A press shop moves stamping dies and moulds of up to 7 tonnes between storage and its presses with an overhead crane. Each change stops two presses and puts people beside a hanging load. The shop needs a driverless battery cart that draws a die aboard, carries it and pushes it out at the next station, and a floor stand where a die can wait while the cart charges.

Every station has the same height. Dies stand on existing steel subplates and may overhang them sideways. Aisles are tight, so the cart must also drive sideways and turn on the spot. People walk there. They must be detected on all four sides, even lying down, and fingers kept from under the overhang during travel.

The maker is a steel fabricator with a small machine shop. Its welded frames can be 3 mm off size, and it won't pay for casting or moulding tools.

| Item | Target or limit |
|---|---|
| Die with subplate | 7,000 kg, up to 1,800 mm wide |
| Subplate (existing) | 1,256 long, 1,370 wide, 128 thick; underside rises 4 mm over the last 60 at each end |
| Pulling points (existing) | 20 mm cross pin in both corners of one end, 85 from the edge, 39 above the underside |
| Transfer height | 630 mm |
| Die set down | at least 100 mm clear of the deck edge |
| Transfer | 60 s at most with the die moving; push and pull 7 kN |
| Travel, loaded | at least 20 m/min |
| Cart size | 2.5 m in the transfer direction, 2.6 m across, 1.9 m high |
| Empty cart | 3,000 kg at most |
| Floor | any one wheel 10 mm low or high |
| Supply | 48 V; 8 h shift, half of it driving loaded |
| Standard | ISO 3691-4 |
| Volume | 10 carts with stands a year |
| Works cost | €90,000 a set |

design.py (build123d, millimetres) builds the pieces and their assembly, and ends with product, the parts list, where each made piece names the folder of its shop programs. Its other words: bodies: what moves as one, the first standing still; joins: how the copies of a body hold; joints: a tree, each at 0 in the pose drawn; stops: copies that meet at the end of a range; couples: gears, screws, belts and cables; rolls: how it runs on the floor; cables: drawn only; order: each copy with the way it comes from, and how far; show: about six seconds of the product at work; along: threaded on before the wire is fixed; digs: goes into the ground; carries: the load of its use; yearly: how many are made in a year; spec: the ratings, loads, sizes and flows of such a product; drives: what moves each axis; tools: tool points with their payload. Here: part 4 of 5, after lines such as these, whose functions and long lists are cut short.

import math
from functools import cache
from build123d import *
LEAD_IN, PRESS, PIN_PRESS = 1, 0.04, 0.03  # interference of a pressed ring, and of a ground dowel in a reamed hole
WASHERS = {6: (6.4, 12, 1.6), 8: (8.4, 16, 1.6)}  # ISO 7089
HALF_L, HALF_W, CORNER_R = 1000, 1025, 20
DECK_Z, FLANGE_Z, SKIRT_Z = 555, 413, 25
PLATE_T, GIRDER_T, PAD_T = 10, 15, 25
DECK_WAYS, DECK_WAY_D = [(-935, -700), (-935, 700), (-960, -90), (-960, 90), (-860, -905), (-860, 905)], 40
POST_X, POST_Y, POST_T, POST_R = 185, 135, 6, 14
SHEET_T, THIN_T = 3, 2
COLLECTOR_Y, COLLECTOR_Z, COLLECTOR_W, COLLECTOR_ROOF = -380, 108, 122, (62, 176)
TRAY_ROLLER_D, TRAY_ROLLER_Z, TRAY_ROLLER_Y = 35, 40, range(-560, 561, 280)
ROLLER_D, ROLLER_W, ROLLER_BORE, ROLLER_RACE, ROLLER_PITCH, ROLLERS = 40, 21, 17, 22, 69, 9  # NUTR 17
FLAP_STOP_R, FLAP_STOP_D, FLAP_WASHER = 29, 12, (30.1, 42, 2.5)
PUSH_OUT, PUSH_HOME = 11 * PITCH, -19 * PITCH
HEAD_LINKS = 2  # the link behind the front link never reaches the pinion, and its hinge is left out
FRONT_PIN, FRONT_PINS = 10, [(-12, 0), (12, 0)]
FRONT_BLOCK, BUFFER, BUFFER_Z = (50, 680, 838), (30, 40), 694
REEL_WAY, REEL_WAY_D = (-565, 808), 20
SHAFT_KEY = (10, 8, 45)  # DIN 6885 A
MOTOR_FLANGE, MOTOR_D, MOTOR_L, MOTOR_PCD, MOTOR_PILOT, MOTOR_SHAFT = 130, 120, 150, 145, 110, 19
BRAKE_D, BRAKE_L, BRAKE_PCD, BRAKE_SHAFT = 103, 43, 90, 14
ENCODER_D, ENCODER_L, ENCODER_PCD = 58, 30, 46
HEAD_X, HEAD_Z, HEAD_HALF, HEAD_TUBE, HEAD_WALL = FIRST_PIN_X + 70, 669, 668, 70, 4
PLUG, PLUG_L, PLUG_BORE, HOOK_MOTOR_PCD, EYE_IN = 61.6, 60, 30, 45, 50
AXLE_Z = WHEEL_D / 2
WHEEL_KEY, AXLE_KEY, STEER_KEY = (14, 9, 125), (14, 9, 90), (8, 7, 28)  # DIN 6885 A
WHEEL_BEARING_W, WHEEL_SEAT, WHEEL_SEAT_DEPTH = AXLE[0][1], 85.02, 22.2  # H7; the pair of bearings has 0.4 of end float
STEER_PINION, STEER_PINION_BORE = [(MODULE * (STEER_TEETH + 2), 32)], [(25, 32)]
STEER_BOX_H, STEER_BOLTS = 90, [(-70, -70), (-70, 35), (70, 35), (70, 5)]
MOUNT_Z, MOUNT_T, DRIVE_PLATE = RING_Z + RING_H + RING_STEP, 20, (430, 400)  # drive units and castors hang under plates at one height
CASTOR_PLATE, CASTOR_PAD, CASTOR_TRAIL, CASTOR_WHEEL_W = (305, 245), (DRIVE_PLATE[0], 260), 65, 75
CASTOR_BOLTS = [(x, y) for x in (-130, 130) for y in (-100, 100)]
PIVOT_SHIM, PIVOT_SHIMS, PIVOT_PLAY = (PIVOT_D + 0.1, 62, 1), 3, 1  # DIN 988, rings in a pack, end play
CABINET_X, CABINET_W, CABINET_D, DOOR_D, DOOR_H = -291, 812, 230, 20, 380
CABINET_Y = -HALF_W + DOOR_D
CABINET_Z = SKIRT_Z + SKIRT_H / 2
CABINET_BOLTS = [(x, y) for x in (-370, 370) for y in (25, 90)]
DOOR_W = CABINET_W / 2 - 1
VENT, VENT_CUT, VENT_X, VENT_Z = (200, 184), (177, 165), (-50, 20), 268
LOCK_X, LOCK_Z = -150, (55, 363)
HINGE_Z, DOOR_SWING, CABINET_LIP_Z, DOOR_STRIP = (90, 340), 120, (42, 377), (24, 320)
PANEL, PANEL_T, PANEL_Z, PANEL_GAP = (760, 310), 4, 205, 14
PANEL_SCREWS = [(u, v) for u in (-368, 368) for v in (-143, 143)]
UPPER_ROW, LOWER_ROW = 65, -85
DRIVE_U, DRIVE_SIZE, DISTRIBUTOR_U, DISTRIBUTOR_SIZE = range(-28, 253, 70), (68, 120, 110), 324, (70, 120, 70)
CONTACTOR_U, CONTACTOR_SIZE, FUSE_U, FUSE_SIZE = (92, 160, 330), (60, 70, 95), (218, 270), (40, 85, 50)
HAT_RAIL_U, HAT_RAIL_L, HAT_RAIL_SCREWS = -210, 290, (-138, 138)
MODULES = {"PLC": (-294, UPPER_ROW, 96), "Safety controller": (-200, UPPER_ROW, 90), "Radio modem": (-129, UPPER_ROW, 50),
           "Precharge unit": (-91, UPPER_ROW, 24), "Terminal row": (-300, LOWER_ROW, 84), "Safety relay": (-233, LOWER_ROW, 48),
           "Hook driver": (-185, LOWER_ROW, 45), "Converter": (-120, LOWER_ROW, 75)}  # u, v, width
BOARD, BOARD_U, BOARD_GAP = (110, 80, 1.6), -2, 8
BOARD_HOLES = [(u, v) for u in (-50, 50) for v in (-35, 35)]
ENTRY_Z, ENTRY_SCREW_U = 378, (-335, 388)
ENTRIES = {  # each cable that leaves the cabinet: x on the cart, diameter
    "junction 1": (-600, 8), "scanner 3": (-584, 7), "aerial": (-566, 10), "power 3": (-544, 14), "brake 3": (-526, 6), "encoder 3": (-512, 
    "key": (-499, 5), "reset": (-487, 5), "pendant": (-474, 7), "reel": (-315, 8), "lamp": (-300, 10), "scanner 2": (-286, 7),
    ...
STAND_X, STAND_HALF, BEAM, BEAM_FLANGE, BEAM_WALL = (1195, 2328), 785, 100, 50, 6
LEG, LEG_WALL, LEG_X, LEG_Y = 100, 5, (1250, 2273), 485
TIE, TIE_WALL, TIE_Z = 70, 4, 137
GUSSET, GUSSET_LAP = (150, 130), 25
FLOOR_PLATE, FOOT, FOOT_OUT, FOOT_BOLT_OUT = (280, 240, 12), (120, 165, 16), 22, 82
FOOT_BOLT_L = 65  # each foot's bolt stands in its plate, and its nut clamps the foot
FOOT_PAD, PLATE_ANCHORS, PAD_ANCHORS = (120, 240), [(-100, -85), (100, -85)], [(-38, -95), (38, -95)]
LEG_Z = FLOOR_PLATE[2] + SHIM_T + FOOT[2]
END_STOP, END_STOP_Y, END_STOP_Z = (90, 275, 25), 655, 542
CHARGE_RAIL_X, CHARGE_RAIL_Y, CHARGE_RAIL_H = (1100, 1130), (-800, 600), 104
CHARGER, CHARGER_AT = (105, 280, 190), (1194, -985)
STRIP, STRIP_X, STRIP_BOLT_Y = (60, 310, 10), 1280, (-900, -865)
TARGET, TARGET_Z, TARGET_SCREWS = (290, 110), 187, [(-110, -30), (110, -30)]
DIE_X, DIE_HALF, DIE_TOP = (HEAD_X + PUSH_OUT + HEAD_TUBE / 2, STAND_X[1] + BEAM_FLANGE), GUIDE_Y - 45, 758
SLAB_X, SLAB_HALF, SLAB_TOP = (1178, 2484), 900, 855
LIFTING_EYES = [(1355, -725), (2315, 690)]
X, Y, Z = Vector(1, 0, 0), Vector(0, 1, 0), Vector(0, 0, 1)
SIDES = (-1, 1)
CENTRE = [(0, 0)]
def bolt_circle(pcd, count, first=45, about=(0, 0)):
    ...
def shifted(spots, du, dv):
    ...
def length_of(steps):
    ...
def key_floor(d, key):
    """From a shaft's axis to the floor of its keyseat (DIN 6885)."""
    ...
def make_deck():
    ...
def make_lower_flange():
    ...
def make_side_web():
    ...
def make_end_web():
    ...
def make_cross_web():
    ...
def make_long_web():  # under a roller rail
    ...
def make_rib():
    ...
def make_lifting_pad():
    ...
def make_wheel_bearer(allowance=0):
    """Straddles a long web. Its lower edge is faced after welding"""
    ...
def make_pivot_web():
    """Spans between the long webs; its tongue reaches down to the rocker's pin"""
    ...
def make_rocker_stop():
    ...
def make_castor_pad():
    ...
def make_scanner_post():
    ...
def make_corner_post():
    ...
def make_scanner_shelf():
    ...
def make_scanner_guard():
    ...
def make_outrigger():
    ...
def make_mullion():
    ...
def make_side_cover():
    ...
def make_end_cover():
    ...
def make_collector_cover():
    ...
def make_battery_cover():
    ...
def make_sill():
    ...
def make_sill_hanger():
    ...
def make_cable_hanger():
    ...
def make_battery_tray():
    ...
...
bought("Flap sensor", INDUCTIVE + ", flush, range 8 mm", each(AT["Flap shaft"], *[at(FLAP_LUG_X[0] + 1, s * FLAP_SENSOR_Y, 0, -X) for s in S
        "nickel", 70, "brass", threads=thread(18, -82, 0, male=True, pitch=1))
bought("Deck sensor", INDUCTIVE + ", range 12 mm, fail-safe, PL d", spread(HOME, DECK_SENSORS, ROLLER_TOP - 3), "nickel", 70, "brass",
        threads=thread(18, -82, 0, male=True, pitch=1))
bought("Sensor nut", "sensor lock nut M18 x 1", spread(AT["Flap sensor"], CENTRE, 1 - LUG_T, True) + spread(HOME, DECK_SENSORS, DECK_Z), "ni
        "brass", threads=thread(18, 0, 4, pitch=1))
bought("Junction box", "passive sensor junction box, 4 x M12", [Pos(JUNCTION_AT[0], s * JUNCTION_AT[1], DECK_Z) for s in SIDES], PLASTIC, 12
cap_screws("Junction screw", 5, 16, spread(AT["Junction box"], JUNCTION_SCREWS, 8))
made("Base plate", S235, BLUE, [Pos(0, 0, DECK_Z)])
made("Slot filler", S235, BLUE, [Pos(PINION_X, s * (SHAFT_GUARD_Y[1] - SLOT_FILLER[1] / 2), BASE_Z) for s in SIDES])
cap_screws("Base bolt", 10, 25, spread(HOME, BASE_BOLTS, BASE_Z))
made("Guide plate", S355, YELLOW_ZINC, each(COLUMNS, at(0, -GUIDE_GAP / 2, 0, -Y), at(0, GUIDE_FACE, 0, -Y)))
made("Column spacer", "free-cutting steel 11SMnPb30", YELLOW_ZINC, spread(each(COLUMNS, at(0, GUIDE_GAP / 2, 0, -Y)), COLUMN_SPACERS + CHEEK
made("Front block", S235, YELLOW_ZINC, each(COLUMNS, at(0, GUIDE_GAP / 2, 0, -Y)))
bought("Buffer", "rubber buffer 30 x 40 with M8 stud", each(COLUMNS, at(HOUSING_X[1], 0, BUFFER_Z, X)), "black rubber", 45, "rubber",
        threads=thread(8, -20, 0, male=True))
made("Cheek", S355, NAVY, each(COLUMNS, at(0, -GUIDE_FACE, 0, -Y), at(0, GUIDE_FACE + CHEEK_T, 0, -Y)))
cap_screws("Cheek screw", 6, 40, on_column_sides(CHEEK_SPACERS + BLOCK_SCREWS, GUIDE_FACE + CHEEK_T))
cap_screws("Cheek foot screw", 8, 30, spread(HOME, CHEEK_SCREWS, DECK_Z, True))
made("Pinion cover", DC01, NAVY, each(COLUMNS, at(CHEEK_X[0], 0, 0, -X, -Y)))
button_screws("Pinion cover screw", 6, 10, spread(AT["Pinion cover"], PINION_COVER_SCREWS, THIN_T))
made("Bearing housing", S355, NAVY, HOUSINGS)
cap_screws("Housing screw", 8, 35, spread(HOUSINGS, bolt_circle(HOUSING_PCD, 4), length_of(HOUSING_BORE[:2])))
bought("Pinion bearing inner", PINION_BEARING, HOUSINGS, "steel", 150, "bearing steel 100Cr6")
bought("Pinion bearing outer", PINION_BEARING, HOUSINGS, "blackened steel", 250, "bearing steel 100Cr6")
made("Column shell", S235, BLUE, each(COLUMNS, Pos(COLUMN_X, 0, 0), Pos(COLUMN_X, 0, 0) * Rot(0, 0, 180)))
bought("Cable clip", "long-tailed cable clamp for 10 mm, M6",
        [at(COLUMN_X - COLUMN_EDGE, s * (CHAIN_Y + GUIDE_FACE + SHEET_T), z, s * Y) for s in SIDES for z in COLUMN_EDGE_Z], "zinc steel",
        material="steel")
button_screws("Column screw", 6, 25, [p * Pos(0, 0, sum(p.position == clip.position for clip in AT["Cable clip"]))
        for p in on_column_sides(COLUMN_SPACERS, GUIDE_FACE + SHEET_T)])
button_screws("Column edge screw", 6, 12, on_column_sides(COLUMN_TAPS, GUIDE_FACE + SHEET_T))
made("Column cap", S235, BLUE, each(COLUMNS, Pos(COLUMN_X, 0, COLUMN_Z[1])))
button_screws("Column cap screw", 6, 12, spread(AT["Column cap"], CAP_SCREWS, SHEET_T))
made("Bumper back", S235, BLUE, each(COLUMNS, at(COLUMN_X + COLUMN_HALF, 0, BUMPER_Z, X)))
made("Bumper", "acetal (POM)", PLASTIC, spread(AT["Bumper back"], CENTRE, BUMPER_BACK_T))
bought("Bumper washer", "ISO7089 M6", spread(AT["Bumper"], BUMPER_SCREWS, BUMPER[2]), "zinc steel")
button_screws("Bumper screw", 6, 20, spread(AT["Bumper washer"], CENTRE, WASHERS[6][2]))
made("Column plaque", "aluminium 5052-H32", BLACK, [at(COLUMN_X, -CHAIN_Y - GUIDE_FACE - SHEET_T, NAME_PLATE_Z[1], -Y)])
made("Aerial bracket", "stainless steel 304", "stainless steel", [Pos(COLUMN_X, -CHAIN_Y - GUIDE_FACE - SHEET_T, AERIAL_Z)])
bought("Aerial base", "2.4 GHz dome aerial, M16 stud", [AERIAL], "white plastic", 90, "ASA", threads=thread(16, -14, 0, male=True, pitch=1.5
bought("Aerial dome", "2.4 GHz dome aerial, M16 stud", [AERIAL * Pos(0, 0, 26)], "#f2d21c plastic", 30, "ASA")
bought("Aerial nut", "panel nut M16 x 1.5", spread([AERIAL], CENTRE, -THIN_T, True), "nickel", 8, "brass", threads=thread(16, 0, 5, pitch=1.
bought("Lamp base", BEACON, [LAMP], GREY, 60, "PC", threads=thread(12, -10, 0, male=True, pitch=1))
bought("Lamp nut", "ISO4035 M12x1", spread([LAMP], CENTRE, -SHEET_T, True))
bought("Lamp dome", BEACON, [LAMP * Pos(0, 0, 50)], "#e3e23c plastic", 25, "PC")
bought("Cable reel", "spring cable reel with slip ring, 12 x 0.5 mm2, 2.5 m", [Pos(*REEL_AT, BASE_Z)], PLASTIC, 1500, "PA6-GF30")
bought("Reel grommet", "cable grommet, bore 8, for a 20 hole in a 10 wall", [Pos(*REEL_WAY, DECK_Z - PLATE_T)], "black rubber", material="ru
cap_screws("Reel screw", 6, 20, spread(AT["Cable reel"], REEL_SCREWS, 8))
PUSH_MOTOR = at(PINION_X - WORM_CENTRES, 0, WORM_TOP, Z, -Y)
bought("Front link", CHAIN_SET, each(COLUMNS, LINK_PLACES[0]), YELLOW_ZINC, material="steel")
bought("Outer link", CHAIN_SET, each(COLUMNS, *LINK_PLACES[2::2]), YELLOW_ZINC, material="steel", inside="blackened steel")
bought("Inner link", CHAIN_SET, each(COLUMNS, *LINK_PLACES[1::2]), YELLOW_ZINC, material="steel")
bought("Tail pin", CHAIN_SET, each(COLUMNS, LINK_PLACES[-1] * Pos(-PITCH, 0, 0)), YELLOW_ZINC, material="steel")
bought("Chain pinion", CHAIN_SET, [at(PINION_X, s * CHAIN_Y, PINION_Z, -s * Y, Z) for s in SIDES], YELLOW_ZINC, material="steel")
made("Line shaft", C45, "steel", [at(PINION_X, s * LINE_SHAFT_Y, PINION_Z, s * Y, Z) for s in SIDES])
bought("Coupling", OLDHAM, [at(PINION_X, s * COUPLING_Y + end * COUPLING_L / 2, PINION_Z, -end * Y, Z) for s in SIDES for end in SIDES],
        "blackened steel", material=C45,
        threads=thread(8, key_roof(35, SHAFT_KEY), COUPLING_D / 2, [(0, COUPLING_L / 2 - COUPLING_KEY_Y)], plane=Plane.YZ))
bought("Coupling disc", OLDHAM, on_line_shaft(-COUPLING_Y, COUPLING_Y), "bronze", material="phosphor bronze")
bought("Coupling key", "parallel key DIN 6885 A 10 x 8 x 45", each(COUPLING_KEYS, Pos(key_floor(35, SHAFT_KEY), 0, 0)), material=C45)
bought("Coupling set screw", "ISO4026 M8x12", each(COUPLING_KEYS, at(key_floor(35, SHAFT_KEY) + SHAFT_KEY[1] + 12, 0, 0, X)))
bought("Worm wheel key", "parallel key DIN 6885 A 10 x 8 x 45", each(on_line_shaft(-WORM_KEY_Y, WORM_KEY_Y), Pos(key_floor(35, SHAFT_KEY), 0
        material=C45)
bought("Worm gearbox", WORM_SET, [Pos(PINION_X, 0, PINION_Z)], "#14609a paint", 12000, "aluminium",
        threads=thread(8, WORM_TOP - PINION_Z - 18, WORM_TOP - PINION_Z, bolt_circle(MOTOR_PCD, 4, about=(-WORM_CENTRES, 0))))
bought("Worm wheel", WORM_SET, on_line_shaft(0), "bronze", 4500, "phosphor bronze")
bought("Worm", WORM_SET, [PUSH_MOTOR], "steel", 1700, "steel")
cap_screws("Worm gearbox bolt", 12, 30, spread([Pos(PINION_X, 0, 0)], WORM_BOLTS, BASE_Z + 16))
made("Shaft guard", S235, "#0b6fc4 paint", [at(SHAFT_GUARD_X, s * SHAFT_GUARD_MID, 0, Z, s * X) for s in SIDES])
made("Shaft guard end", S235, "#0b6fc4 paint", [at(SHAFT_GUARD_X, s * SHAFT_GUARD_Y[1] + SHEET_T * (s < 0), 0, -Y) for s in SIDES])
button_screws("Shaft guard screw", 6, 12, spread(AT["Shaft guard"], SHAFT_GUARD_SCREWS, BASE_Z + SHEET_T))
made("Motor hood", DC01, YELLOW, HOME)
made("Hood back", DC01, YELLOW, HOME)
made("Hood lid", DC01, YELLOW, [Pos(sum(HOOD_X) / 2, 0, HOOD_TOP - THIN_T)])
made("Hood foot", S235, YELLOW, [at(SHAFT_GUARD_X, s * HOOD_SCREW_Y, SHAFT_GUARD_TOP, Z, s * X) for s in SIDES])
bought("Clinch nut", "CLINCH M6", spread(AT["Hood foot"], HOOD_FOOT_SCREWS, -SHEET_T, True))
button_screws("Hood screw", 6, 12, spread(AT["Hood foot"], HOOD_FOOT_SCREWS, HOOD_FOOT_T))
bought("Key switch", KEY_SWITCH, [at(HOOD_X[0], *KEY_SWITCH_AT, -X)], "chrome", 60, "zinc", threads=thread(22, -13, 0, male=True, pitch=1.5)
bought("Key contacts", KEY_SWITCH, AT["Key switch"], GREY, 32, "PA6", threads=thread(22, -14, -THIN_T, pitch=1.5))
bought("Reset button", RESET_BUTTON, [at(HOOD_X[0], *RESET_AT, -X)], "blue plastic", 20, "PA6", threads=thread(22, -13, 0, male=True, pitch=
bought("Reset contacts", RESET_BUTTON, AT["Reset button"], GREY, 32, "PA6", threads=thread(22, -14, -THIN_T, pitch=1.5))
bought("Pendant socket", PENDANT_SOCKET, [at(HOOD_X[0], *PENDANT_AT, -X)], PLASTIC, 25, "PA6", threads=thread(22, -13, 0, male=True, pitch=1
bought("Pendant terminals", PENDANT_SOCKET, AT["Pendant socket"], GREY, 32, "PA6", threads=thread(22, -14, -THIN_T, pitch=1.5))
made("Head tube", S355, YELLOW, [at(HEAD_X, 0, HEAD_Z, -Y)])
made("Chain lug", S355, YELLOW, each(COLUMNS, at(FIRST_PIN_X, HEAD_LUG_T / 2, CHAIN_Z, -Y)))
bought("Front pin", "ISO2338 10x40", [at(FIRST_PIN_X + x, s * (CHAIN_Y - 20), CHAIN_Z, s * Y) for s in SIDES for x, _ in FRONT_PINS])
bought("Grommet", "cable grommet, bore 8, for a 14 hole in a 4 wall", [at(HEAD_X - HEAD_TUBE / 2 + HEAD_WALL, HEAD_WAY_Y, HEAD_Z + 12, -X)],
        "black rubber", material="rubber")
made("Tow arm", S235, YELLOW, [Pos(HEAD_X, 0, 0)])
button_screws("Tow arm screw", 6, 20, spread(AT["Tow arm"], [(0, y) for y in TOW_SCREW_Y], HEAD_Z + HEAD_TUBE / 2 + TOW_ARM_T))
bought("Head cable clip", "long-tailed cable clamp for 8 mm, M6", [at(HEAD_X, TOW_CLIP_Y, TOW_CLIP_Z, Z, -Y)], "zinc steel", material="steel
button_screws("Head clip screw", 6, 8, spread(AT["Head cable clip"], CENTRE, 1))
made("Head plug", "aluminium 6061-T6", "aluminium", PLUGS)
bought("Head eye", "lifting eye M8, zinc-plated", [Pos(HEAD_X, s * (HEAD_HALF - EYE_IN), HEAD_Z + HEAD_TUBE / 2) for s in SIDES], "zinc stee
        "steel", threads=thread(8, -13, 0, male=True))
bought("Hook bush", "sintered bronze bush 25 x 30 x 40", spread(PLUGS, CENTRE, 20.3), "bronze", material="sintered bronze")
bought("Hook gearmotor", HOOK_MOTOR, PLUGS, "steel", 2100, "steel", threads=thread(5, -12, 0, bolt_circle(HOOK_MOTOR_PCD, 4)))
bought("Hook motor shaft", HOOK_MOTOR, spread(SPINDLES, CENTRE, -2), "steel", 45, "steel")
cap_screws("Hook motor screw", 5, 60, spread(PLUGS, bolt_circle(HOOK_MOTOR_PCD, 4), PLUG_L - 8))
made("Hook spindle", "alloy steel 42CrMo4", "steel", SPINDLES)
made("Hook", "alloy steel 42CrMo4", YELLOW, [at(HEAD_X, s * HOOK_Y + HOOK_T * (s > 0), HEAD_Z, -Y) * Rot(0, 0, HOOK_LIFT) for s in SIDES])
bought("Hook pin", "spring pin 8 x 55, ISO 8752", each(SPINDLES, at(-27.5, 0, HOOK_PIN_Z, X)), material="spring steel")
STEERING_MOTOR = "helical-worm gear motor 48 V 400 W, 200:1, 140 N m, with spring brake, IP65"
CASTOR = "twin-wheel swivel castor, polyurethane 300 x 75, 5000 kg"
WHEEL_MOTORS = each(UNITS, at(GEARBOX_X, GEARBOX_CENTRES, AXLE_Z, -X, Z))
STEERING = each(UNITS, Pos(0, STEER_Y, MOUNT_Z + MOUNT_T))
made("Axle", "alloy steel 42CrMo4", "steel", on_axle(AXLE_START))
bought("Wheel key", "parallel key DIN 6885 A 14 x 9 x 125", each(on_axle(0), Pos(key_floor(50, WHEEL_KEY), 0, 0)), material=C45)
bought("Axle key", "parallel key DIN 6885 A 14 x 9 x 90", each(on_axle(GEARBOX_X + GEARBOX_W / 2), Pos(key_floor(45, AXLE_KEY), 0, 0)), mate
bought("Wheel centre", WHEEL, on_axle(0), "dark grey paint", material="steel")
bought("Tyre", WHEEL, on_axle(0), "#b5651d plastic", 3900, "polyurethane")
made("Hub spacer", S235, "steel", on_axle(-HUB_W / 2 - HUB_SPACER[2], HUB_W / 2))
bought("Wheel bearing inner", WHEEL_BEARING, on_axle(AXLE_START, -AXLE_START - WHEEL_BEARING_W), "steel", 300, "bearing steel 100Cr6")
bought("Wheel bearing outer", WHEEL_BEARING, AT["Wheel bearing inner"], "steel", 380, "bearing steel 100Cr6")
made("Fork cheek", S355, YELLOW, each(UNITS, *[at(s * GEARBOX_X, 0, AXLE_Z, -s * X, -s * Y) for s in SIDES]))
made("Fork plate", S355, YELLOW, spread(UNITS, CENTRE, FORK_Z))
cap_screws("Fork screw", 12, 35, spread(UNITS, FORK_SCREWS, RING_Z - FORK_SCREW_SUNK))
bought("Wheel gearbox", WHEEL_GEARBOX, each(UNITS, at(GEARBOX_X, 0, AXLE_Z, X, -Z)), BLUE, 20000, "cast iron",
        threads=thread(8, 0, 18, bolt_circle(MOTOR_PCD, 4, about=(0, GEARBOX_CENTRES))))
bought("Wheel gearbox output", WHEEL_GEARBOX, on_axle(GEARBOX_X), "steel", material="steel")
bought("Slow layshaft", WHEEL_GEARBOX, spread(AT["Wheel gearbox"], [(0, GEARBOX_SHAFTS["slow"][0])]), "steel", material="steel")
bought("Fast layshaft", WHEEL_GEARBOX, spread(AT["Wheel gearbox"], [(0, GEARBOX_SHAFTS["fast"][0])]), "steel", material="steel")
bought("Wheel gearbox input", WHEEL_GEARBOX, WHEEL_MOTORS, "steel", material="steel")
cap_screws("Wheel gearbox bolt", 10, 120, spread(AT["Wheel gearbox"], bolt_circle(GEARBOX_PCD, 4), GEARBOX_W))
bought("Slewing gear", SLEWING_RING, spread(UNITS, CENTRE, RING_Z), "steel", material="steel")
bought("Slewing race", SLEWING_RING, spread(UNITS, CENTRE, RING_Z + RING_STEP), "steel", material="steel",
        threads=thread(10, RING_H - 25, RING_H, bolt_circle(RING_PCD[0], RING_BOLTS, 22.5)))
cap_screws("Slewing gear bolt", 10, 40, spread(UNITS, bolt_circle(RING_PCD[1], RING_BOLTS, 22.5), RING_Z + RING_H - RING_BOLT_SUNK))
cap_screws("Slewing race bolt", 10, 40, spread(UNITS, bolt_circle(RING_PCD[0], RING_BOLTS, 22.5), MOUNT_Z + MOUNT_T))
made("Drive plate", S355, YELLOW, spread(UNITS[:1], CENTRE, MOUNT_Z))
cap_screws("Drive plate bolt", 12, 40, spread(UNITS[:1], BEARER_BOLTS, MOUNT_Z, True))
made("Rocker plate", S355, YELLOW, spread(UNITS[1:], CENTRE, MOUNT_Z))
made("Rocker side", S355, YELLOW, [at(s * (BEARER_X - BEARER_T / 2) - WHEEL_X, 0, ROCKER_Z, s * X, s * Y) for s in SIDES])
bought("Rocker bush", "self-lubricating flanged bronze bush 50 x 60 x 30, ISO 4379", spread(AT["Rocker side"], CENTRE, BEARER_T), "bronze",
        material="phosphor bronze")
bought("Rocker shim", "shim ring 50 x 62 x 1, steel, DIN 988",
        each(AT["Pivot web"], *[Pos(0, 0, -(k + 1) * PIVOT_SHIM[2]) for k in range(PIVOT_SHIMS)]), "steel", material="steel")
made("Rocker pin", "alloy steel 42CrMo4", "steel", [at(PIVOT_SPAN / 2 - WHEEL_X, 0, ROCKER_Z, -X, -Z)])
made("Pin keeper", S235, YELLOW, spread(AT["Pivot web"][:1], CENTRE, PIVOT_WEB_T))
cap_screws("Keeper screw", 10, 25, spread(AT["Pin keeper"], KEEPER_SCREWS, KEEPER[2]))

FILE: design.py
bought("Steering gearmotor", STEERING_MOTOR, STEERING, BLUE, 7500, "aluminium",
        threads=thread(3, STEER_BOX_H - 8, STEER_BOX_H, bolt_circle(ENCODER_PCD, 2, 0)))
bought("Steering shaft", STEERING_MOTOR, each(STEERING, Rot(0, 0, 90)), "steel", material="steel",
        threads=thread(8, -STEER_SHAFT_L, 22 - STEER_SHAFT_L))
cap_screws("Steering bolt", 8, 25, spread(STEERING, STEER_BOLTS, 10))
made("Steering pinion", "alloy steel 42CrMo4", "steel", spread(AT["Steering shaft"], CENTRE, -STEER_SHAFT_L))
bought("Steering key", "parallel key DIN 6885 A 8 x 7 x 28",
        each(AT["Steering pinion"], Pos(key_floor(25, STEER_KEY), 0, length_of(STEER_PINION) / 2)), material=C45)
bought("Pinion washer", "shaft end washer 8.4 x 40 x 3", spread(AT["Steering pinion"], CENTRE, -3), material="steel")
cap_screws("Pinion screw", 8, 20, spread(AT["Steering pinion"], CENTRE, -3, True))
bought("Steering encoder", "absolute multiturn encoder 58 mm, blind hollow shaft 14, 24 V, CANopen",
        spread(AT["Steering shaft"], CENTRE, STEER_BOX_H), BLACK, 250, "aluminium")
cap_screws("Steering encoder screw", 3, 35, spread(AT["Steering encoder"], bolt_circle(ENCODER_PCD, 2, 90), ENCODER_L))
bought("Castor plate", CASTOR, CASTORS, "zinc steel", material="steel")
bought("Castor fork", CASTOR, CASTORS, "zinc steel", material="steel")
bought("Castor wheel", CASTOR, each(CASTORS, *[at(s * 5, -CASTOR_TRAIL, AXLE_Z - MOUNT_Z, s * X) for s in SIDES]), "#b5651d plastic", 15000,
        "cast iron")
bought("Castor bolt", "ISO4017 M16x35", spread(CASTORS, CASTOR_BOLTS, -16, True))

# Servo motors: both wheels, then the push-pull
SERVO = "permanent-magnet servo motor 48 V 1.5 kW, 3000 rpm, 4.8 N m, IP65"
BRAKE = "spring-applied brake 8 N m, 24 V 25 W, bore 14, with latching hand release"
MOTORS = WHEEL_MOTORS + [PUSH_MOTOR]
bought("Motor stator", SERVO, MOTORS, BLACK, 5200, "aluminium", threads=thread(5, MOTOR_L - 12, MOTOR_L, bolt_circle(BRAKE_PCD, 3, 60)))
bought("Motor rotor", SERVO, MOTORS, "steel", 2500, "steel")
cap_screws("Motor bolt", 8, 25, spread(MOTORS, bolt_circle(MOTOR_PCD, 4), 12))
bought("Brake magnet", BRAKE, spread(MOTORS, CENTRE, MOTOR_L), "zinc steel", 1300, "steel",
        threads=thread(3, BRAKE_L - 8, BRAKE_L, bolt_circle(ENCODER_PCD, 2, 90)))
bought("Brake disc", BRAKE, AT["Brake magnet"], "dark grey paint", 170, "aluminium")
cap_screws("Brake screw", 5, 50, spread(MOTORS, bolt_circle(BRAKE_PCD, 3, 60), MOTOR_L + BRAKE_L))
bought("Motor encoder", "incremental encoder 58 mm, 1000 pulses, blind hollow shaft 14, 24 V", spread(MOTORS, CENTRE, MOTOR_L + BRAKE_L), BLACK, 200,
        "aluminium")
cap_screws("Motor encoder screw", 3, 35, spread(AT["Motor encoder"], bolt_circle(ENCODER_PCD, 2, 90), ENCODER_L))

# Cabinet
CABINET = [Pos(CABINET_X, CABINET_Y, 0)]
DOORS = [Pos(CABINET_X + s * (CABINET_W - DOOR_W) / 2, -HALF_W, 0) for s in SIDES]
HINGES = [at(CABINET_X + s * (CABINET_W / 2 + 6), 11 - HALF_W, z, -s * Z, -s * X) for s in SIDES for z in HINGE_Z]
GEAR_FACE = each(CABINET, at(0, CABINET_D - THIN_T - PANEL_GAP - PANEL_T, PANEL_Z, -Y))
LOCK, HINGE = "quarter-turn cabinet lock, double bit, M22", "weld-on cabinet hinge 50 with grooved pin, opens 120 degrees"


def on_hat_rail(name):
    return spread(GEAR_FACE, [MODULES[name][:2]])


made("Cabinet shell", DC01, BLUE, CABINET)
made("Cabinet wall", DC01, BLUE, each(CABINET, at(-CABINET_W / 2, 0, CABINET_Z, X), at(CABINET_W / 2 - THIN_T, 0, CABINET_Z, X)))
cap_screws("Cabinet bolt", 10, 12, spread(CABINET, CABINET_BOLTS, FLANGE_Z - THIN_T, True))
made("Left door", DC01, BLUE, DOORS[:1])
made("Right door", DC01, BLUE, DOORS[1:])
made("Door strip", DC01, BLUE, [at(CABINET_X, CABINET_Y - 1, sum(CABINET_LIP_Z) / 2, Y)])
bought("Hinge leaf", HINGE, HINGES, BLUE, material=S235)
bought("Hinge socket", HINGE, HINGES, BLUE, material=S235)
bought("Hinge pin", HINGE, spread(HINGES, CENTRE, -25), "steel", material="steel")
bought("Filter fan", "louvred filter fan 24 V 8 W, 100 m3/h, IP54, snap-in", [DOORS[0] * at(VENT_X[0], 0, VENT_Z, -Y)], GREY, 700, "ABS")
bought("Outlet filter", "louvred outlet filter, IP54, snap-in", [DOORS[1] * at(VENT_X[1], 0, VENT_Z, -Y)], GREY, 300, "ABS")
bought("Door lock", LOCK, [DOORS[1] * at(LOCK_X, 0, z, -Y, s * X) for z, s in zip(LOCK_Z, SIDES)], BLACK, 45, "zinc",
        threads=thread(22, -18, 0, male=True, pitch=1.5))
bought("Lock nut", LOCK, spread(AT["Door lock"], CENTRE, -THIN_T, True), "zinc steel", 8, "steel", threads=thread(22, 0, 5, pitch=1.5))
bought("Lock spindle", LOCK, AT["Door lock"], "zinc steel", 22, "zinc")
bought("Lock cam", LOCK, AT["Door lock"], "zinc steel", 21, "steel")
made("Panel spacer", S235, BLUE, spread(GEAR_FACE, PANEL_SCREWS, -PANEL_T - PANEL_GAP))
made("Mounting plate", S235, "zinc steel", spread(GEAR_FACE, CENTRE, -PANEL_T))
cap_screws("Mounting plate screw", 6, 12, spread(GEAR_FACE, PANEL_SCREWS))
bought("Servo drive", "servo drive 48 V, 40 A rated, 80 A peak, 24 V logic supply, CANopen Safety, safe stop 1 and safe torque off",
        spread(GEAR_FACE, [(u, UPPER_ROW) for u in DRIVE_U]), "dark grey paint", 900, "aluminium")
bought("Distributor", "covered plus and minus busbars 250 A with three 50 A and two 20 A 80 V fuses", spread(GEAR_FACE, [(DISTRIBUTOR_U, UPPER_ROW)]),
        PLASTIC, 600, "PA6-GF30 V0")
bought("Contactor", "DC contactor 48 V 250 A, 24 V coil, mirror contact", spread(GEAR_FACE, [(u, LOWER_ROW) for u in CONTACTOR_U[:2]]), PLASTIC, 650,
        "PA6-GF30 V0")
bought("Main fuse", "fuse holder with 160 A 80 V fuse", spread(GEAR_FACE, [(FUSE_U[0], LOWER_ROW)]), PLASTIC, 180, "PA6-GF30 V0")
bought("Branch fuse", "two-way fuse holder with 63 A and 16 A 80 V fuses", spread(GEAR_FACE, [(FUSE_U[1], LOWER_ROW)]), PLASTIC, 180, "PA6-GF30 V0")
bought("Charge contactor", "two-pole DC contactor 48 V 80 A, 24 V coil", spread(GEAR_FACE, [(CONTACTOR_U[2], LOWER_ROW)]), PLASTIC, 650,
        "PA6-GF30 V0")
cap_screws("Control gear screw", 4, 8, spread(GEAR_FACE, GEAR_SCREWS, 4))
bought("Hat rail", "top-hat rail 35 x 7.5 x 290, EN 60715", spread(GEAR_FACE, [(HAT_RAIL_U, v) for v in (UPPER_ROW, LOWER_ROW)]), "zinc steel",
        material="steel")
button_screws("Hat rail screw", 4, 6, spread(GEAR_FACE, HAT_SCREWS, 1))
bought("PLC", "vehicle controller (PLC) 24 V 10 W, CANopen Safety, 16 inputs, 4 of them PL d, 16 outputs", on_hat_rail("PLC"), GREY, 400, "PC")
bought("Safety controller", "safety controller 24 V 5 W, two channels, CANopen Safety, scanner field switching, PL e",
        on_hat_rail("Safety controller"), "yellow plastic", 350, "PC")
bought("Safety relay", "safety relay 24 V, two separate circuits of two force-guided contacts, 6 A", on_hat_rail("Safety relay"), "yellow plastic",
        300, "PC")
bought("Precharge unit", "precharge relay with 22 ohm resistor, 48 V, 24 V coil", on_hat_rail("Precharge unit"), GREY, 150, "PA6 V0")
bought("Radio modem", "industrial WLAN client 24 V 5 W", on_hat_rail("Radio modem"), PLASTIC, 250, "PC")
bought("Terminal row", "fused terminal block, eight ways and earth, 24 V", on_hat_rail("Terminal row"), GREY, 300, "PA6 V0")
bought("Hook driver", "two-channel reversing driver 24 V 5 A", on_hat_rail("Hook driver"), "green plastic", 150, "PC")
bought("Converter", "DC-DC converter 48 V to 24 V, 480 W", on_hat_rail("Converter"), GREY, 900, "PC")
bought("Standoff", "hexagon standoff M3 x 8, male and female", spread(GEAR_FACE, shifted(BOARD_HOLES, BOARD_U, LOWER_ROW)), "nickel",
        material="brass", threads=thread(3, -6, 0, male=True) + thread(3, 2, BOARD_GAP))
made("Brake board", "FR4", "green", spread(GEAR_FACE, [(BOARD_U, LOWER_ROW)], BOARD_GAP))
cap_screws("Board screw", 3, 6, spread(AT["Brake board"], BOARD_HOLES, BOARD[2]))
bought("Cable entry", f"split cable entry strip with {len(ENTRIES)} strain-relief grommets, IP54", each(CABINET, at(0, CABINET_D, ENTRY_Z, -Y)),
        PLASTIC, 400, "PA6-GF30", threads=thread(5, -14, 0, [(u, 0) for u in ENTRY_SCREW_U]))
cap_screws("Cable entry screw", 5, 12, spread(AT["Cable entry"], [(u, 0) for u in ENTRY_SCREW_U], THIN_T))

# Stand and load
BEAM_Z = DECK_Z - BEAM / 2
FEET = [at(x, s * LEG_Y, 0, Z, s * X) for x in LEG_X for s in SIDES]
made("Stand side beam", S235, YELLOW, [at(STAND_X[0], s * STAND_HALF, BEAM_Z, X, s * Z) for s in SIDES])
made("Stand end beam", S235, YELLOW, [at(x, -STAND_HALF, BEAM_Z, Y, s * Z) for x, s in zip(STAND_X, SIDES)])

made("Stand bearer", S235, YELLOW, [at(STAND_X[0], s * LEG_Y, BEAM_Z, X, -Z) for s in SIDES])
made("Stand leg", S235, YELLOW, spread(FEET, CENTRE, LEG_Z))
made("Long tie", S235, YELLOW, [at(LEG_X[0] + LEG / 2, s * LEG_Y, TIE_Z, X, -Z) for s in SIDES])
made("Cross tie", S235, YELLOW, [at(x, LEG / 2 - LEG_Y, TIE_Z, Y, -Z) for x in LEG_X])
made("Gusset", S235, YELLOW, [at(x - way * LEG / 2, s * (LEG_Y + 25) - way * PLATE_T / 2, DECK_Z - BEAM, way * Y, -way * X)
        for x, way in zip(LEG_X, SIDES) for s in SIDES]
     + [at(x + way * (LEG + PLATE_T) / 2 + s * PLATE_T / 2, s * (LEG_Y - LEG / 2 + GUSSET_LAP), DECK_Z - BEAM, -s * X, -s * Y)
         for x, way in zip(LEG_X, SIDES) for s in SIDES])
made("Stiffener", S235, YELLOW, [at(STAND_X[1] + BEAM_WALL, s * END_STOP_Y + edge * (END_STOP[0] + BEAM_WALL) / 2 + BEAM_WALL / 2, BEAM_Z, -Y)
        for s in SIDES for edge in SIDES])
made("Foot", S235, YELLOW, spread(FEET, CENTRE, LEG_Z - FOOT[2]))
made("Floor plate", S235, "#2b2826 paint", FEET[:2])
made("Foot pad", S235, "#2b2826 paint", FEET[2:])
made("Foot shim", S235, "#2b2826 paint", spread(FEET, CENTRE, FLOOR_PLATE[2]))
bought("Floor anchor", "concrete anchor screw 12 x 100 with pan head",
        spread(FEET[:2], PLATE_ANCHORS, FLOOR_PLATE[2]) + spread(FEET[2:], PAD_ANCHORS, FLOOR_PLATE[2]), "blackened steel", material="steel")
bought("Foot bolt", f"ISO4017 M16x{FOOT_BOLT_L}", spread(FEET, [(0, FOOT_BOLT_OUT)], FOOT_BOLT_L + 0.5), "blackened steel")
bought("Foot nut", "ISO4032 M16", spread(FEET, [(0, FOOT_BOLT_OUT)], LEG_Z), "blackened steel")
made("End stop", S235, YELLOW, [at(DIE_X[1], s * END_STOP_Y, END_STOP_Z, X) for s in SIDES])
made("Rail arm", S235, YELLOW, [at(CHARGE_RAIL_X[1], s * LEG_Y, COLLECTOR_Z, X) for s in SIDES])
bought("Charging rail", "four-pole conductor rail 48 V 60 A, 1400 long", [Pos(CHARGE_RAIL_X[0], 0, COLLECTOR_Z)], "#6f6a58 plastic", 5000, "PVC")
cap_screws("Charging rail screw", 8, 20, spread(AT["Rail arm"], CENTRE, -8, True))
made("Floor strip", S235, "#9a9c98 paint", [Pos(STRIP_X, STRIP_Y, 0)])
bought("Charger", "battery charger 48 V 50 A with its own fan, fuses and earthed mains inlet", [Pos(*CHARGER_AT, 0)], BLACK, 6000, "steel",
        threads=thread(6, -CHARGER[0] / 2, 14 - CHARGER[0] / 2, shifted(TARGET_SCREWS, 0, TARGET_Z), plane=Plane.YZ))
cap_screws("Charger screw", 8, 12, [Pos(STRIP_X, y, STRIP[2] + 4) for y in STRIP_BOLT_Y])
made("Docking target", DC01, "#d9a273 paint", [at(CHARGER_AT[0] - CHARGER[0] / 2, CHARGER_AT[1], TARGET_Z, -X, -Y)])
button_screws("Target screw", 6, 10, spread(AT["Docking target"], TARGET_SCREWS, THIN_T))
bought("Subplate", "customer's die subplate with two hook pins", HOME, "#1c1d1a paint", material="steel", prop=True)
bought("Test slab", "steel slab that stands in for a die", HOME, "#6b5a4c paint", material="steel", prop=True,
        threads=thread(30, SLAB_TOP - 50, SLAB_TOP, LIFTING_EYES))
bought("Lifting eye", "swivel lifting eye M30", each(spread(HOME, LIFTING_EYES, SLAB_TOP), Rot(0, 0, 30)), "#f0409c paint", material="steel",
        prop=True, threads=thread(30, -45, 0, male=True))

if __name__ == "__main__":
    assembly = Compound(children=[
        *[place * make_deck() for place in AT["Deck"]],  # Deck
        *[place * make_cross_web() for place in AT["Cross web"]],  # Cross web
        *[place * make_long_web() for place in AT["Long web"]],  # Long web
        *[place * make_side_web() for place in AT["Side web"]],  # Side web
        *[place * make_end_web() for place in AT["End web"]],  # End web
        *[place * make_rib() for place in AT["Rib"]],  # Rib
        *[place * make_lifting_pad() for place in AT["Lifting pad"]],  # Lifting pad
        *[place * make_wheel_bearer() for place in AT["Wheel bearer"]],  # Wheel bearer
        *[place * make_pivot_web() for place in AT["Pivot web"]],  # Pivot web
        *[place * make_lower_flange() for place in AT["Lower flange"]],  # Lower flange
        *[place * make_castor_pad() for place in AT["Castor pad"]],  # Castor pad
        *[place * make_rocker_stop() for place in AT["Rocker stop"]],  # Rocker stop
        *[place * make_scanner_post() for place in AT["Scanner post"]],  # Scanner post
        *[place * make_corner_post() for place in AT["Corner post"]],  # Corner post
        *[place * make_scanner_shelf() for place in AT["Scanner shelf"]],  # Scanner shelf
        *[place * make_sill() for place in AT["Sill"]],  # Sill
        *[place * make_sill_hanger() for place in AT["Sill hanger"]],  # Sill hanger
        *[place * make_cable_hanger() for place in AT["Cable hanger"]],  # Cable hanger
        *[place * make_battery_tray() for place in AT["Battery tray"]],  # Battery tray
        *[place * make_tray_strap() for place in AT["Tray strap"]],  # Tray strap
        *[place * make_battery_stop() for place in AT["Battery stop"]],  # Battery stop
        *[place * make_collector_bracket() for place in AT["Collector bracket"]],  # Collector bracket
        *[place * make_grommet(35, DECK_WAY_D, PLATE_T) for place in AT["Frame grommet"]],  # Frame grommet
        *[place * make_side_cover() for place in AT["Side cover"]],  # Side cover
        *[place * make_end_cover() for place in AT["End cover"]],  # End cover
        *[place * make_collector_cover() for place in AT["Collector cover"]],  # Collector cover
        *[place * make_battery_cover() for place in AT["Battery cover"]],  # Battery cover
        *[place * make_mullion() for place in AT["Mullion"]],  # Mullion
        *[place * make_button_screw(6, 12) for place in AT["Cover screw"]],  # Cover screw
        *[place * make_side_plaque() for place in AT["Side plaque"]],  # Side plaque
        *[place * make_rating_plaque() for place in AT["Rating plaque"]],  # Rating plaque
        *[place * make_scanner_guard() for place in AT["Scanner guard"]],  # Scanner guard
        *[place * make_button_screw(6, 10) for place in AT["Guard screw"]],  # Guard screw
        *[place * make_outrigger() for place in AT["Outrigger"]],  # Outrigger
        *[place * make_grommet(8.2, 14, 2 * POST_T) for place in AT["Post grommet"]],  # Post grommet
        *[place * make_button_screw(6, 12) for place in AT["Outrigger screw"]],  # Outrigger screw
        *[place * make_scanner_body() for place in AT["Scanner body"]],  # Scanner body
        *[place * make_scanner_hood() for place in AT["Scanner hood"]],  # Scanner hood
        *[place * make_button_screw(6, 16) for place in AT["Scanner screw"]],  # Scanner screw
        *[place * make_dock_sensor() for place in AT["Dock sensor"]],  # Dock sensor
        *[place * make_cap_screw(4, 30) for place in AT["Dock sensor screw"]],  # Dock sensor screw
        *[place * make_floor_camera() for place in AT["Floor camera"]],  # Floor camera
        *[place * make_cap_screw(5, 16) for place in AT["Camera screw"]],  # Camera screw
        *[place * make_stop_plate() for place in AT["Stop plate"]],  # Stop plate
        *[place * make_button_screw(4, 10) for place in AT["Stop plate screw"]],  # Stop plate screw
        *[place * make_stop_button() for place in AT["Stop button"]],  # Stop button
        *[place * make_contact_block() for place in AT["Stop contacts"]],  # Stop contacts
        *[place * make_roller_stud() for place in AT["Tray roller stud"]],  # Tray roller stud
        *[place * make_ring(20.1, TRAY_ROLLER_D, 17.8) for place in AT["Tray roller"]],  # Tray roller
        *[place * make_nut(16, 24, 14.8) for place in AT["Tray roller nut"]],  # Tray roller nut
        *[place * make_battery() for place in AT["Battery"]],  # Battery
        *[place * make_battery_bracket() for place in AT["Battery bracket"]],  # Battery bracket
        *[place * make_cap_screw(8, 16) for place in AT["Battery screw"]],  # Battery screw
        *[place * make_collector() for place in AT["Collector"]],  # Collector
        *[place * make_cap_screw(5, 12) for place in AT["Collector screw"]],  # Collector screw
        *[place * make_riser() for place in AT["Riser"]],  # Riser
        *[place * make_roller_rail() for place in AT["Roller rail"]],  # Roller rail
        *[place * make_entry_rail() for place in AT["Entry rail"]],  # Entry rail
        *[place * make_load_roller() for place in AT["Load roller"]],  # Load roller
        *[place * make_ring(ROLLER_BORE, ROLLER_RACE, ROLLER_W) for place in AT["Load roller inner"]],  # Load roller inner
        *[place * make_roller_pin() for place in AT["Roller pin"]],  # Roller pin
        *[place * make_cap_screw(8, 50) for place in AT["Rail screw"]],  # Rail screw
        *[place * make_cart_guide_bar() for place in AT["Cart guide bar"]],  # Cart guide bar
        *[place * make_stand_guide_bar() for place in AT["Stand guide bar"]],  # Stand guide bar
        *[place * make_guide_bed() for place in AT["Guide bed"]],  # Guide bed
        *[place * make_cap_screw(12, 45) for place in AT["Guide bar screw"]],  # Guide bar screw
        *[place * make_guide_post() for place in AT["Guide post"]],  # Guide post
        *[place * make_ring(20, 28.6, 14) for place in AT["Guide bearing inner"]],  # Guide bearing inner
        *[place * make_ring(29.2, 47, 14) for place in AT["Guide bearing outer"]],  # Guide bearing outer
        *[place * make_guide_roller() for place in AT["Guide roller"]],  # Guide roller
        *[place * make_track_bed() for place in AT["Track bed"]],  # Track bed
        *[place * make_chain_track() for place in AT["Chain track"]],  # Chain track
        *[place * make_ring(*WASHERS[8]) for place in AT["Track washer"]],  # Track washer
        *[place * make_cap_screw(8, 35) for place in AT["Track screw"]],  # Track screw
        *[place * make_rear_lug() for place in AT["Rear lug"]],  # Rear lug
        *[place * make_front_lug() for place in AT["Front lug"]],  # Front lug
        *[place * make_flap_shaft() for place in AT["Flap shaft"]],  # Flap shaft
        *[place * make_flap_arm() for place in AT["Flap arm"]],  # Flap arm
        *[place * make_flap_bar() for place in AT["Flap bar"]],  # Flap bar
        *[place * make_flap_lever() for place in AT["Flap lever"]],  # Flap lever
        *[place * make_flap_collar() for place in AT["Flap collar"]],  # Flap collar
        *[place * make_pin(6, 55) for place in AT["Flap pin"]],  # Flap pin
        *[place * make_pin(FLAP_STOP_D, 35) for place in AT["Flap stop pin"]],  # Flap stop pin
        *[place * make_ring(*FLAP_WASHER) for place in AT["Flap washer"]],  # Flap washer
        *[place * make_stud_cylinder(24, 50, 12) for place in AT["Flap handle"]],  # Flap handle
        *[place * make_inductive_switch() for place in AT["Flap sensor"]],  # Flap sensor
        *[place * make_inductive_switch() for place in AT["Deck sensor"]],  # Deck sensor
        *[place * make_nut(18, 24, 4) for place in AT["Sensor nut"]],  # Sensor nut
        *[place * make_junction_box() for place in AT["Junction box"]],  # Junction box
        *[place * make_cap_screw(5, 16) for place in AT["Junction screw"]],  # Junction screw
        *[place * make_base_plate() for place in AT["Base plate"]],  # Base plate
        *[place * make_slot_filler() for place in AT["Slot filler"]],  # Slot filler
        *[place * make_cap_screw(10, 25) for place in AT["Base bolt"]],  # Base bolt
        *[place * make_guide_plate() for place in AT["Guide plate"]],  # Guide plate
        *[place * make_column_spacer() for place in AT["Column spacer"]],  # Column spacer
        *[place * make_front_block() for place in AT["Front block"]],  # Front block
        *[place * make_stud_cylinder(*BUFFER, 20) for place in AT["Buffer"]],  # Buffer
        *[place * make_cheek() for place in AT["Cheek"]],  # Cheek
        *[place * make_cap_screw(6, 40) for place in AT["Cheek screw"]],  # Cheek screw
        *[place * make_cap_screw(8, 30) for place in AT["Cheek foot screw"]],  # Cheek foot screw
        *[place * make_pinion_cover() for place in AT["Pinion cover"]],  # Pinion cover
        *[place * make_button_screw(6, 10) for place in AT["Pinion cover screw"]],  # Pinion cover screw
        *[place * make_bearing_housing() for place in AT["Bearing housing"]],  # Bearing housing
        *[place * make_cap_screw(8, 35) for place in AT["Housing screw"]],  # Housing screw
        *[place * make_ring(35, 53, 23) for place in AT["Pinion bearing inner"]],  # Pinion bearing inner
        *[place * make_ring(53.2, 72, 23) for place in AT["Pinion bearing outer"]],  # Pinion bearing outer
        *[place * make_column_shell() for place in AT["Column shell"]],  # Column shell
        *[place * make_cable_clip() for place in AT["Cable clip"]],  # Cable clip
        *[place * make_button_screw(6, 25) for place in AT["Column screw"]],  # Column screw
        *[place * make_button_screw(6, 12) for place in AT["Column edge screw"]],  # Column edge screw
        *[place * make_column_cap() for place in AT["Column cap"]],  # Column cap
        *[place * make_button_screw(6, 12) for place in AT["Column cap screw"]],  # Column cap screw
        *[place * make_bumper_back() for place in AT["Bumper back"]],  # Bumper back
        *[place * make_bumper() for place in AT["Bumper"]],  # Bumper
        *[place * make_ring(*WASHERS[6]) for place in AT["Bumper washer"]],  # Bumper washer
        *[place * make_button_screw(6, 20) for place in AT["Bumper screw"]],  # Bumper screw
        *[place * make_column_plaque() for place in AT["Column plaque"]],  # Column plaque
        *[place * make_aerial_bracket() for place in AT["Aerial bracket"]],  # Aerial bracket
        *[place * make_aerial_base() for place in AT["Aerial base"]],  # Aerial base
        *[place * make_dome(46, 40) for place in AT["Aerial dome"]],  # Aerial dome
        *[place * make_nut(16, 22, 5) for place in AT["Aerial nut"]],  # Aerial nut
        *[place * make_lamp_base() for place in AT["Lamp base"]],  # Lamp base
        *[place * make_nut(12, 18, 6) for place in AT["Lamp nut"]],  # Lamp nut
        *[place * make_dome(44, 30) for place in AT["Lamp dome"]],  # Lamp dome
        *[place * make_cable_reel() for place in AT["Cable reel"]],  # Cable reel
        *[place * make_grommet(8.2, REEL_WAY_D, PLATE_T) for place in AT["Reel grommet"]],  # Reel grommet
        *[place * make_cap_screw(6, 20) for place in AT["Reel screw"]],  # Reel screw
        *[place * make_front_link() for place in AT["Front link"]],  # Front link
        *[place * make_outer_link() for place in AT["Outer link"]],  # Outer link
        *[place * make_inner_link() for place in AT["Inner link"]],  # Inner link
        *[place * make_tail_pin() for place in AT["Tail pin"]],  # Tail pin
        *[place * make_chain_pinion() for place in AT["Chain pinion"]],  # Chain pinion
        *[place * make_line_shaft() for place in AT["Line shaft"]],  # Line shaft
        *[place * make_coupling() for place in AT["Coupling"]],  # Coupling
        *[place * make_coupling_disc() for place in AT["Coupling disc"]],  # Coupling disc
        *[place * make_key(SHAFT_KEY) for place in AT["Coupling key"]],  # Coupling key
        *[place * make_set_screw(8, 12) for place in AT["Coupling set screw"]],  # Coupling set screw
        *[place * make_key(SHAFT_KEY) for place in AT["Worm wheel key"]],  # Worm wheel key
        *[place * make_worm_gearbox() for place in AT["Worm gearbox"]],  # Worm gearbox
        *[place * make_worm_wheel() for place in AT["Worm wheel"]],  # Worm wheel
        *[place * make_worm() for place in AT["Worm"]],  # Worm
        *[place * make_cap_screw(12, 30) for place in AT["Worm gearbox bolt"]],  # Worm gearbox bolt
        *[place * make_shaft_guard() for place in AT["Shaft guard"]],  # Shaft guard
        *[place * make_shaft_guard_end() for place in AT["Shaft guard end"]],  # Shaft guard end
        *[place * make_button_screw(6, 12) for place in AT["Shaft guard screw"]],  # Shaft guard screw
        *[place * make_motor_hood() for place in AT["Motor hood"]],  # Motor hood
        *[place * make_hood_back() for place in AT["Hood back"]],  # Hood back
        *[place * make_hood_lid() for place in AT["Hood lid"]],  # Hood lid
        *[place * make_hood_foot() for place in AT["Hood foot"]],  # Hood foot
        *[place * make_clinch_nut() for place in AT["Clinch nut"]],  # Clinch nut
        *[place * make_button_screw(6, 12) for place in AT["Hood screw"]],  # Hood screw
        *[place * make_key_switch() for place in AT["Key switch"]],  # Key switch
        *[place * make_contact_block() for place in AT["Key contacts"]],  # Key contacts
        *[place * make_reset_button() for place in AT["Reset button"]],  # Reset button
        *[place * make_contact_block() for place in AT["Reset contacts"]],  # Reset contacts
        *[place * make_pendant_socket() for place in AT["Pendant socket"]],  # Pendant socket
        *[place * make_contact_block() for place in AT["Pendant terminals"]],  # Pendant terminals
        *[place * make_head_tube() for place in AT["Head tube"]],  # Head tube
        *[place * make_chain_lug() for place in AT["Chain lug"]],  # Chain lug
        *[place * make_pin(FRONT_PIN, 40) for place in AT["Front pin"]],  # Front pin
        *[place * make_grommet(8.2, 14, HEAD_WALL) for place in AT["Grommet"]],  # Grommet
        *[place * make_tow_arm() for place in AT["Tow arm"]],  # Tow arm
        *[place * make_button_screw(6, 20) for place in AT["Tow arm screw"]],  # Tow arm screw
        *[place * make_cable_clip(8) for place in AT["Head cable clip"]],  # Head cable clip
        *[place * make_button_screw(6, 8) for place in AT["Head clip screw"]],  # Head clip screw
        *[place * make_head_plug() for place in AT["Head plug"]],  # Head plug
        *[place * make_eye_bolt(8, 13, 36, 8) for place in AT["Head eye"]],  # Head eye
        *[place * make_ring(25, PLUG_BORE + PRESS, 40) for place in AT["Hook bush"]],  # Hook bush
        *[place * make_hook_gearmotor() for place in AT["Hook gearmotor"]],  # Hook gearmotor
        *[place * make_hook_motor_shaft() for place in AT["Hook motor shaft"]],  # Hook motor shaft
        *[place * make_cap_screw(5, 60) for place in AT["Hook motor screw"]],  # Hook motor screw
        *[place * make_hook_spindle() for place in AT["Hook spindle"]],  # Hook spindle
        *[place * make_hook() for place in AT["Hook"]],  # Hook
        *[place * make_pin(8, 55) for place in AT["Hook pin"]],  # Hook pin
        *[place * make_axle() for place in AT["Axle"]],  # Axle
        *[place * make_key(WHEEL_KEY) for place in AT["Wheel key"]],  # Wheel key
        *[place * make_key(AXLE_KEY) for place in AT["Axle key"]],  # Axle key
        *[place * make_wheel_centre() for place in AT["Wheel centre"]],  # Wheel centre
        *[place * make_tyre() for place in AT["Tyre"]],  # Tyre
        *[place * make_hub_spacer() for place in AT["Hub spacer"]],  # Hub spacer
        *[place * make_ring(45, 65, WHEEL_BEARING_W) for place in AT["Wheel bearing inner"]],  # Wheel bearing inner
        *[place * make_ring(65.2, 85, WHEEL_BEARING_W) for place in AT["Wheel bearing outer"]],  # Wheel bearing outer
        *[place * make_fork_cheek() for place in AT["Fork cheek"]],  # Fork cheek
        *[place * make_fork_plate() for place in AT["Fork plate"]],  # Fork plate
        *[place * make_cap_screw(12, 35) for place in AT["Fork screw"]],  # Fork screw
        *[place * make_wheel_gearbox() for place in AT["Wheel gearbox"]],  # Wheel gearbox
        *[place * make_gearbox_shaft("output") for place in AT["Wheel gearbox output"]],  # Wheel gearbox output
        *[place * make_gearbox_shaft("slow") for place in AT["Slow layshaft"]],  # Slow layshaft
        *[place * make_gearbox_shaft("fast") for place in AT["Fast layshaft"]],  # Fast layshaft
        *[place * make_wheel_gearbox_input() for place in AT["Wheel gearbox input"]],  # Wheel gearbox input
        *[place * make_cap_screw(10, 120) for place in AT["Wheel gearbox bolt"]],  # Wheel gearbox bolt
        *[place * make_slewing_gear() for place in AT["Slewing gear"]],  # Slewing gear
        *[place * make_slewing_race() for place in AT["Slewing race"]],  # Slewing race
        *[place * make_cap_screw(10, 40) for place in AT["Slewing gear bolt"]],  # Slewing gear bolt
        *[place * make_cap_screw(10, 40) for place in AT["Slewing race bolt"]],  # Slewing race bolt
        *[place * make_drive_plate() for place in AT["Drive plate"]],  # Drive plate
        *[place * make_cap_screw(12, 40) for place in AT["Drive plate bolt"]],  # Drive plate bolt
        *[place * make_rocker_plate() for place in AT["Rocker plate"]],  # Rocker plate
        *[place * make_rocker_side() for place in AT["Rocker side"]],  # Rocker side
        *[place * make_rocker_bush() for place in AT["Rocker bush"]],  # Rocker bush
        *[place * make_ring(*PIVOT_SHIM) for place in AT["Rocker shim"]],  # Rocker shim
        *[place * make_rocker_pin() for place in AT["Rocker pin"]],  # Rocker pin
        *[place * make_pin_keeper() for place in AT["Pin keeper"]],  # Pin keeper
        *[place * make_cap_screw(10, 25) for place in AT["Keeper screw"]],  # Keeper screw
        *[place * make_steering_gearmotor() for place in AT["Steering gearmotor"]],  # Steering gearmotor
        *[place * make_steering_shaft() for place in AT["Steering shaft"]],  # Steering shaft
        *[place * make_cap_screw(8, 25) for place in AT["Steering bolt"]],  # Steering bolt
        *[place * make_steering_pinion() for place in AT["Steering pinion"]],  # Steering pinion
        *[place * make_key(STEER_KEY) for place in AT["Steering key"]],  # Steering key
        *[place * make_ring(8.4, 40, 3) for place in AT["Pinion washer"]],  # Pinion washer
        *[place * make_cap_screw(8, 20) for place in AT["Pinion screw"]],  # Pinion screw
        *[place * make_encoder() for place in AT["Steering encoder"]],  # Steering encoder
        *[place * make_cap_screw(3, 35) for place in AT["Steering encoder screw"]],  # Steering encoder screw
        *[place * make_castor_plate() for place in AT["Castor plate"]],  # Castor plate
        *[place * make_castor_fork() for place in AT["Castor fork"]],  # Castor fork
        *[place * make_castor_wheel() for place in AT["Castor wheel"]],  # Castor wheel
        *[place * make_hex_bolt(35) for place in AT["Castor bolt"]],  # Castor bolt
        *[place * make_motor_stator() for place in AT["Motor stator"]],  # Motor stator
        *[place * make_motor_rotor() for place in AT["Motor rotor"]],  # Motor rotor
        *[place * make_cap_screw(8, 25) for place in AT["Motor bolt"]],  # Motor bolt
        *[place * make_brake_magnet() for place in AT["Brake magnet"]],  # Brake magnet
        *[place * make_brake_disc() for place in AT["Brake disc"]],  # Brake disc
        *[place * make_cap_screw(5, 50) for place in AT["Brake screw"]],  # Brake screw
        *[place * make_encoder() for place in AT["Motor encoder"]],  # Motor encoder
        *[place * make_cap_screw(3, 35) for place in AT["Motor encoder screw"]],  # Motor encoder screw
        *[place * make_cabinet_shell() for place in AT["Cabinet shell"]],  # Cabinet shell
        *[place * make_cabinet_wall() for place in AT["Cabinet wall"]],  # Cabinet wall
        *[place * make_cap_screw(10, 12) for place in AT["Cabinet bolt"]],  # Cabinet bolt
        *[place * make_left_door() for place in AT["Left door"]],  # Left door
        *[place * make_right_door() for place in AT["Right door"]],  # Right door
        *[place * make_door_strip() for place in AT["Door strip"]],  # Door strip
        *[place * make_hinge_leaf() for place in AT["Hinge leaf"]],  # Hinge leaf
        *[place * make_hinge_socket() for place in AT["Hinge socket"]],  # Hinge socket
        *[place * make_pin(6, 50) for place in AT["Hinge pin"]],  # Hinge pin
        *[place * make_vent(65) for place in AT["Filter fan"]],  # Filter fan
        *[place * make_vent(25) for place in AT["Outlet filter"]],  # Outlet filter
        *[place * make_door_lock() for place in AT["Door lock"]],  # Door lock
        *[place * make_nut(22, 27, 5) for place in AT["Lock nut"]],  # Lock nut
        *[place * make_lock_spindle() for place in AT["Lock spindle"]],  # Lock spindle
        *[place * make_lock_cam() for place in AT["Lock cam"]],  # Lock cam
        *[place * make_panel_spacer() for place in AT["Panel spacer"]],  # Panel spacer
        *[place * make_mounting_plate() for place in AT["Mounting plate"]],  # Mounting plate
        *[place * make_cap_screw(6, 12) for place in AT["Mounting plate screw"]],  # Mounting plate screw
        *[place * make_panel_unit(DRIVE_SIZE) for place in AT["Servo drive"]],  # Servo drive
        *[place * make_panel_unit(DISTRIBUTOR_SIZE) for place in AT["Distributor"]],  # Distributor
        *[place * make_panel_unit(CONTACTOR_SIZE) for place in AT["Contactor"]],  # Contactor
        *[place * make_panel_unit(FUSE_SIZE) for place in AT["Main fuse"]],  # Main fuse
        *[place * make_panel_unit(FUSE_SIZE) for place in AT["Branch fuse"]],  # Branch fuse
        *[place * make_panel_unit(CONTACTOR_SIZE) for place in AT["Charge contactor"]],  # Charge contactor
        *[place * make_cap_screw(4, 8) for place in AT["Control gear screw"]],  # Control gear screw
        *[place * make_hat_rail() for place in AT["Hat rail"]],  # Hat rail
        *[place * make_button_screw(4, 6) for place in AT["Hat rail screw"]],  # Hat rail screw
        *[place * make_rail_module(MODULES["PLC"][2]) for place in AT["PLC"]],  # PLC
        *[place * make_rail_module(MODULES["Safety controller"][2]) for place in AT["Safety controller"]],  # Safety controller
        *[place * make_rail_module(MODULES["Safety relay"][2]) for place in AT["Safety relay"]],  # Safety relay
        *[place * make_rail_module(MODULES["Precharge unit"][2]) for place in AT["Precharge unit"]],  # Precharge unit
        *[place * make_rail_module(MODULES["Radio modem"][2]) for place in AT["Radio modem"]],  # Radio modem
        *[place * make_rail_module(MODULES["Terminal row"][2]) for place in AT["Terminal row"]],  # Terminal row
        *[place * make_rail_module(MODULES["Hook driver"][2]) for place in AT["Hook driver"]],  # Hook driver
        *[place * make_rail_module(MODULES["Converter"][2]) for place in AT["Converter"]],  # Converter
        *[place * make_standoff() for place in AT["Standoff"]],  # Standoff
        *[place * make_brake_board() for place in AT["Brake board"]],  # Brake board
        *[place * make_cap_screw(3, 6) for place in AT["Board screw"]],  # Board screw
        *[place * make_cable_entry() for place in AT["Cable entry"]],  # Cable entry
        *[place * make_cap_screw(5, 12) for place in AT["Cable entry screw"]],  # Cable entry screw
        *[place * make_stand_side_beam() for place in AT["Stand side beam"]],  # Stand side beam
        *[place * make_stand_end_beam() for place in AT["Stand end beam"]],  # Stand end beam
        *[place * make_stand_bearer() for place in AT["Stand bearer"]],  # Stand bearer
        *[place * make_stand_leg() for place in AT["Stand leg"]],  # Stand leg
        *[place * make_long_tie() for place in AT["Long tie"]],  # Long tie
        *[place * make_cross_tie() for place in AT["Cross tie"]],  # Cross tie
        *[place * make_gusset() for place in AT["Gusset"]],  # Gusset
        *[place * make_stiffener() for place in AT["Stiffener"]],  # Stiffener
        *[place * make_foot() for place in AT["Foot"]],  # Foot
        *[place * make_floor_plate() for place in AT["Floor plate"]],  # Floor plate
        *[place * make_foot_pad() for place in AT["Foot pad"]],  # Foot pad
        *[place * make_foot_shim() for place in AT["Foot shim"]],  # Foot shim
        *[place * make_floor_anchor() for place in AT["Floor anchor"]],  # Floor anchor
        *[place * make_hex_bolt(FOOT_BOLT_L) for place in AT["Foot bolt"]],  # Foot bolt
        *[place * make_nut(16, 24, 14.8) for place in AT["Foot nut"]],  # Foot nut
        *[place * make_end_stop() for place in AT["End stop"]],  # End stop
        *[place * make_rail_arm() for place in AT["Rail arm"]],  # Rail arm
        *[place * make_charging_rail() for place in AT["Charging rail"]],  # Charging rail
        *[place * make_cap_screw(8, 20) for place in AT["Charging rail screw"]],  # Charging rail screw
        *[place * make_floor_strip() for place in AT["Floor strip"]],  # Floor strip
        *[place * make_charger() for place in AT["Charger"]],  # Charger
        *[place * make_cap_screw(8, 12) for place in AT["Charger screw"]],  # Charger screw
        *[place * make_docking_target() for place in AT["Docking target"]],  # Docking target
        *[place * make_button_screw(6, 10) for place in AT["Target screw"]],  # Target screw
        *[place * make_subplate() for place in AT["Subplate"]],  # Subplate
        *[place * make_test_slab() for place in AT["Test slab"]],  # Test slab
        *[place * make_lifting_eye() for place in AT["Lifting eye"]],  # Lifting eye
    ])


# ---------------------------------------------------------------- bodies and joints
def copies(*names, share=0, of=1):
    """The copies of these pieces, or one of several equal shares of them."""
    return [f"{name}-{k + 1}" for name in names for k in range(len(AT[name]) * share // of, len(AT[name]) * (share + 1) // of)]


def half(n, *names):
    return copies(*names, share=n, of=2)


def place_of(copy):
    name, _, number = copy.rpartition("-")
    return AT[name][int(number) - 1]


def axis_of(copy):
    return Plane(place_of(copy)).z_dir


def link(n, k):
    return (half(n, "Inner link") if k % 2 else half(n, "Front link", "Outer link"))[k // 2]


CHAINS = ("near", "far")


def stroke(push):
    """The head at push, and the bend of every link that goes with it."""
    rest = chain_bends(0)
    return {"push": push, **{f"{side} link {k}": round(bend - rest[k], 3) for side in CHAINS for k, bend in chain_bends(push).items()}}


BODIES, JOINTS = {"cart": []}, []
LOADED, UNLOCKED = {**stroke(PUSH_HOME), "die": PUSH_HOME - PUSH_OUT}, {"lock 1": 90, "lock 2": 90}


def joint(name, kind, on, members, axis=None, point=None, body=None, **more):
    """A body and the joint that it moves on: about its first copy's own axis, unless another is given."""
    BODIES[body or name] = members
    JOINTS.append({"name": name, "type": kind, "on": on, "moves": body or name, "at": list(point or place_of(members[0]).position),
            "axis": list(axis or axis_of(members[0])), **more})


joint("push", "slide", "cart", copies("Head tube", "Chain lug", "Front pin", "Head plug", "Head eye", "Hook bush", "Hook gearmotor",
        "Hook motor screw", "Grommet", "Tow arm", "Tow arm screw", "Head cable clip", "Head clip screw")
      + [link(n, k) for n in (0, 1) for k in range(HEAD_LINKS)], X, body="head", range=[PUSH_HOME, PUSH_OUT])
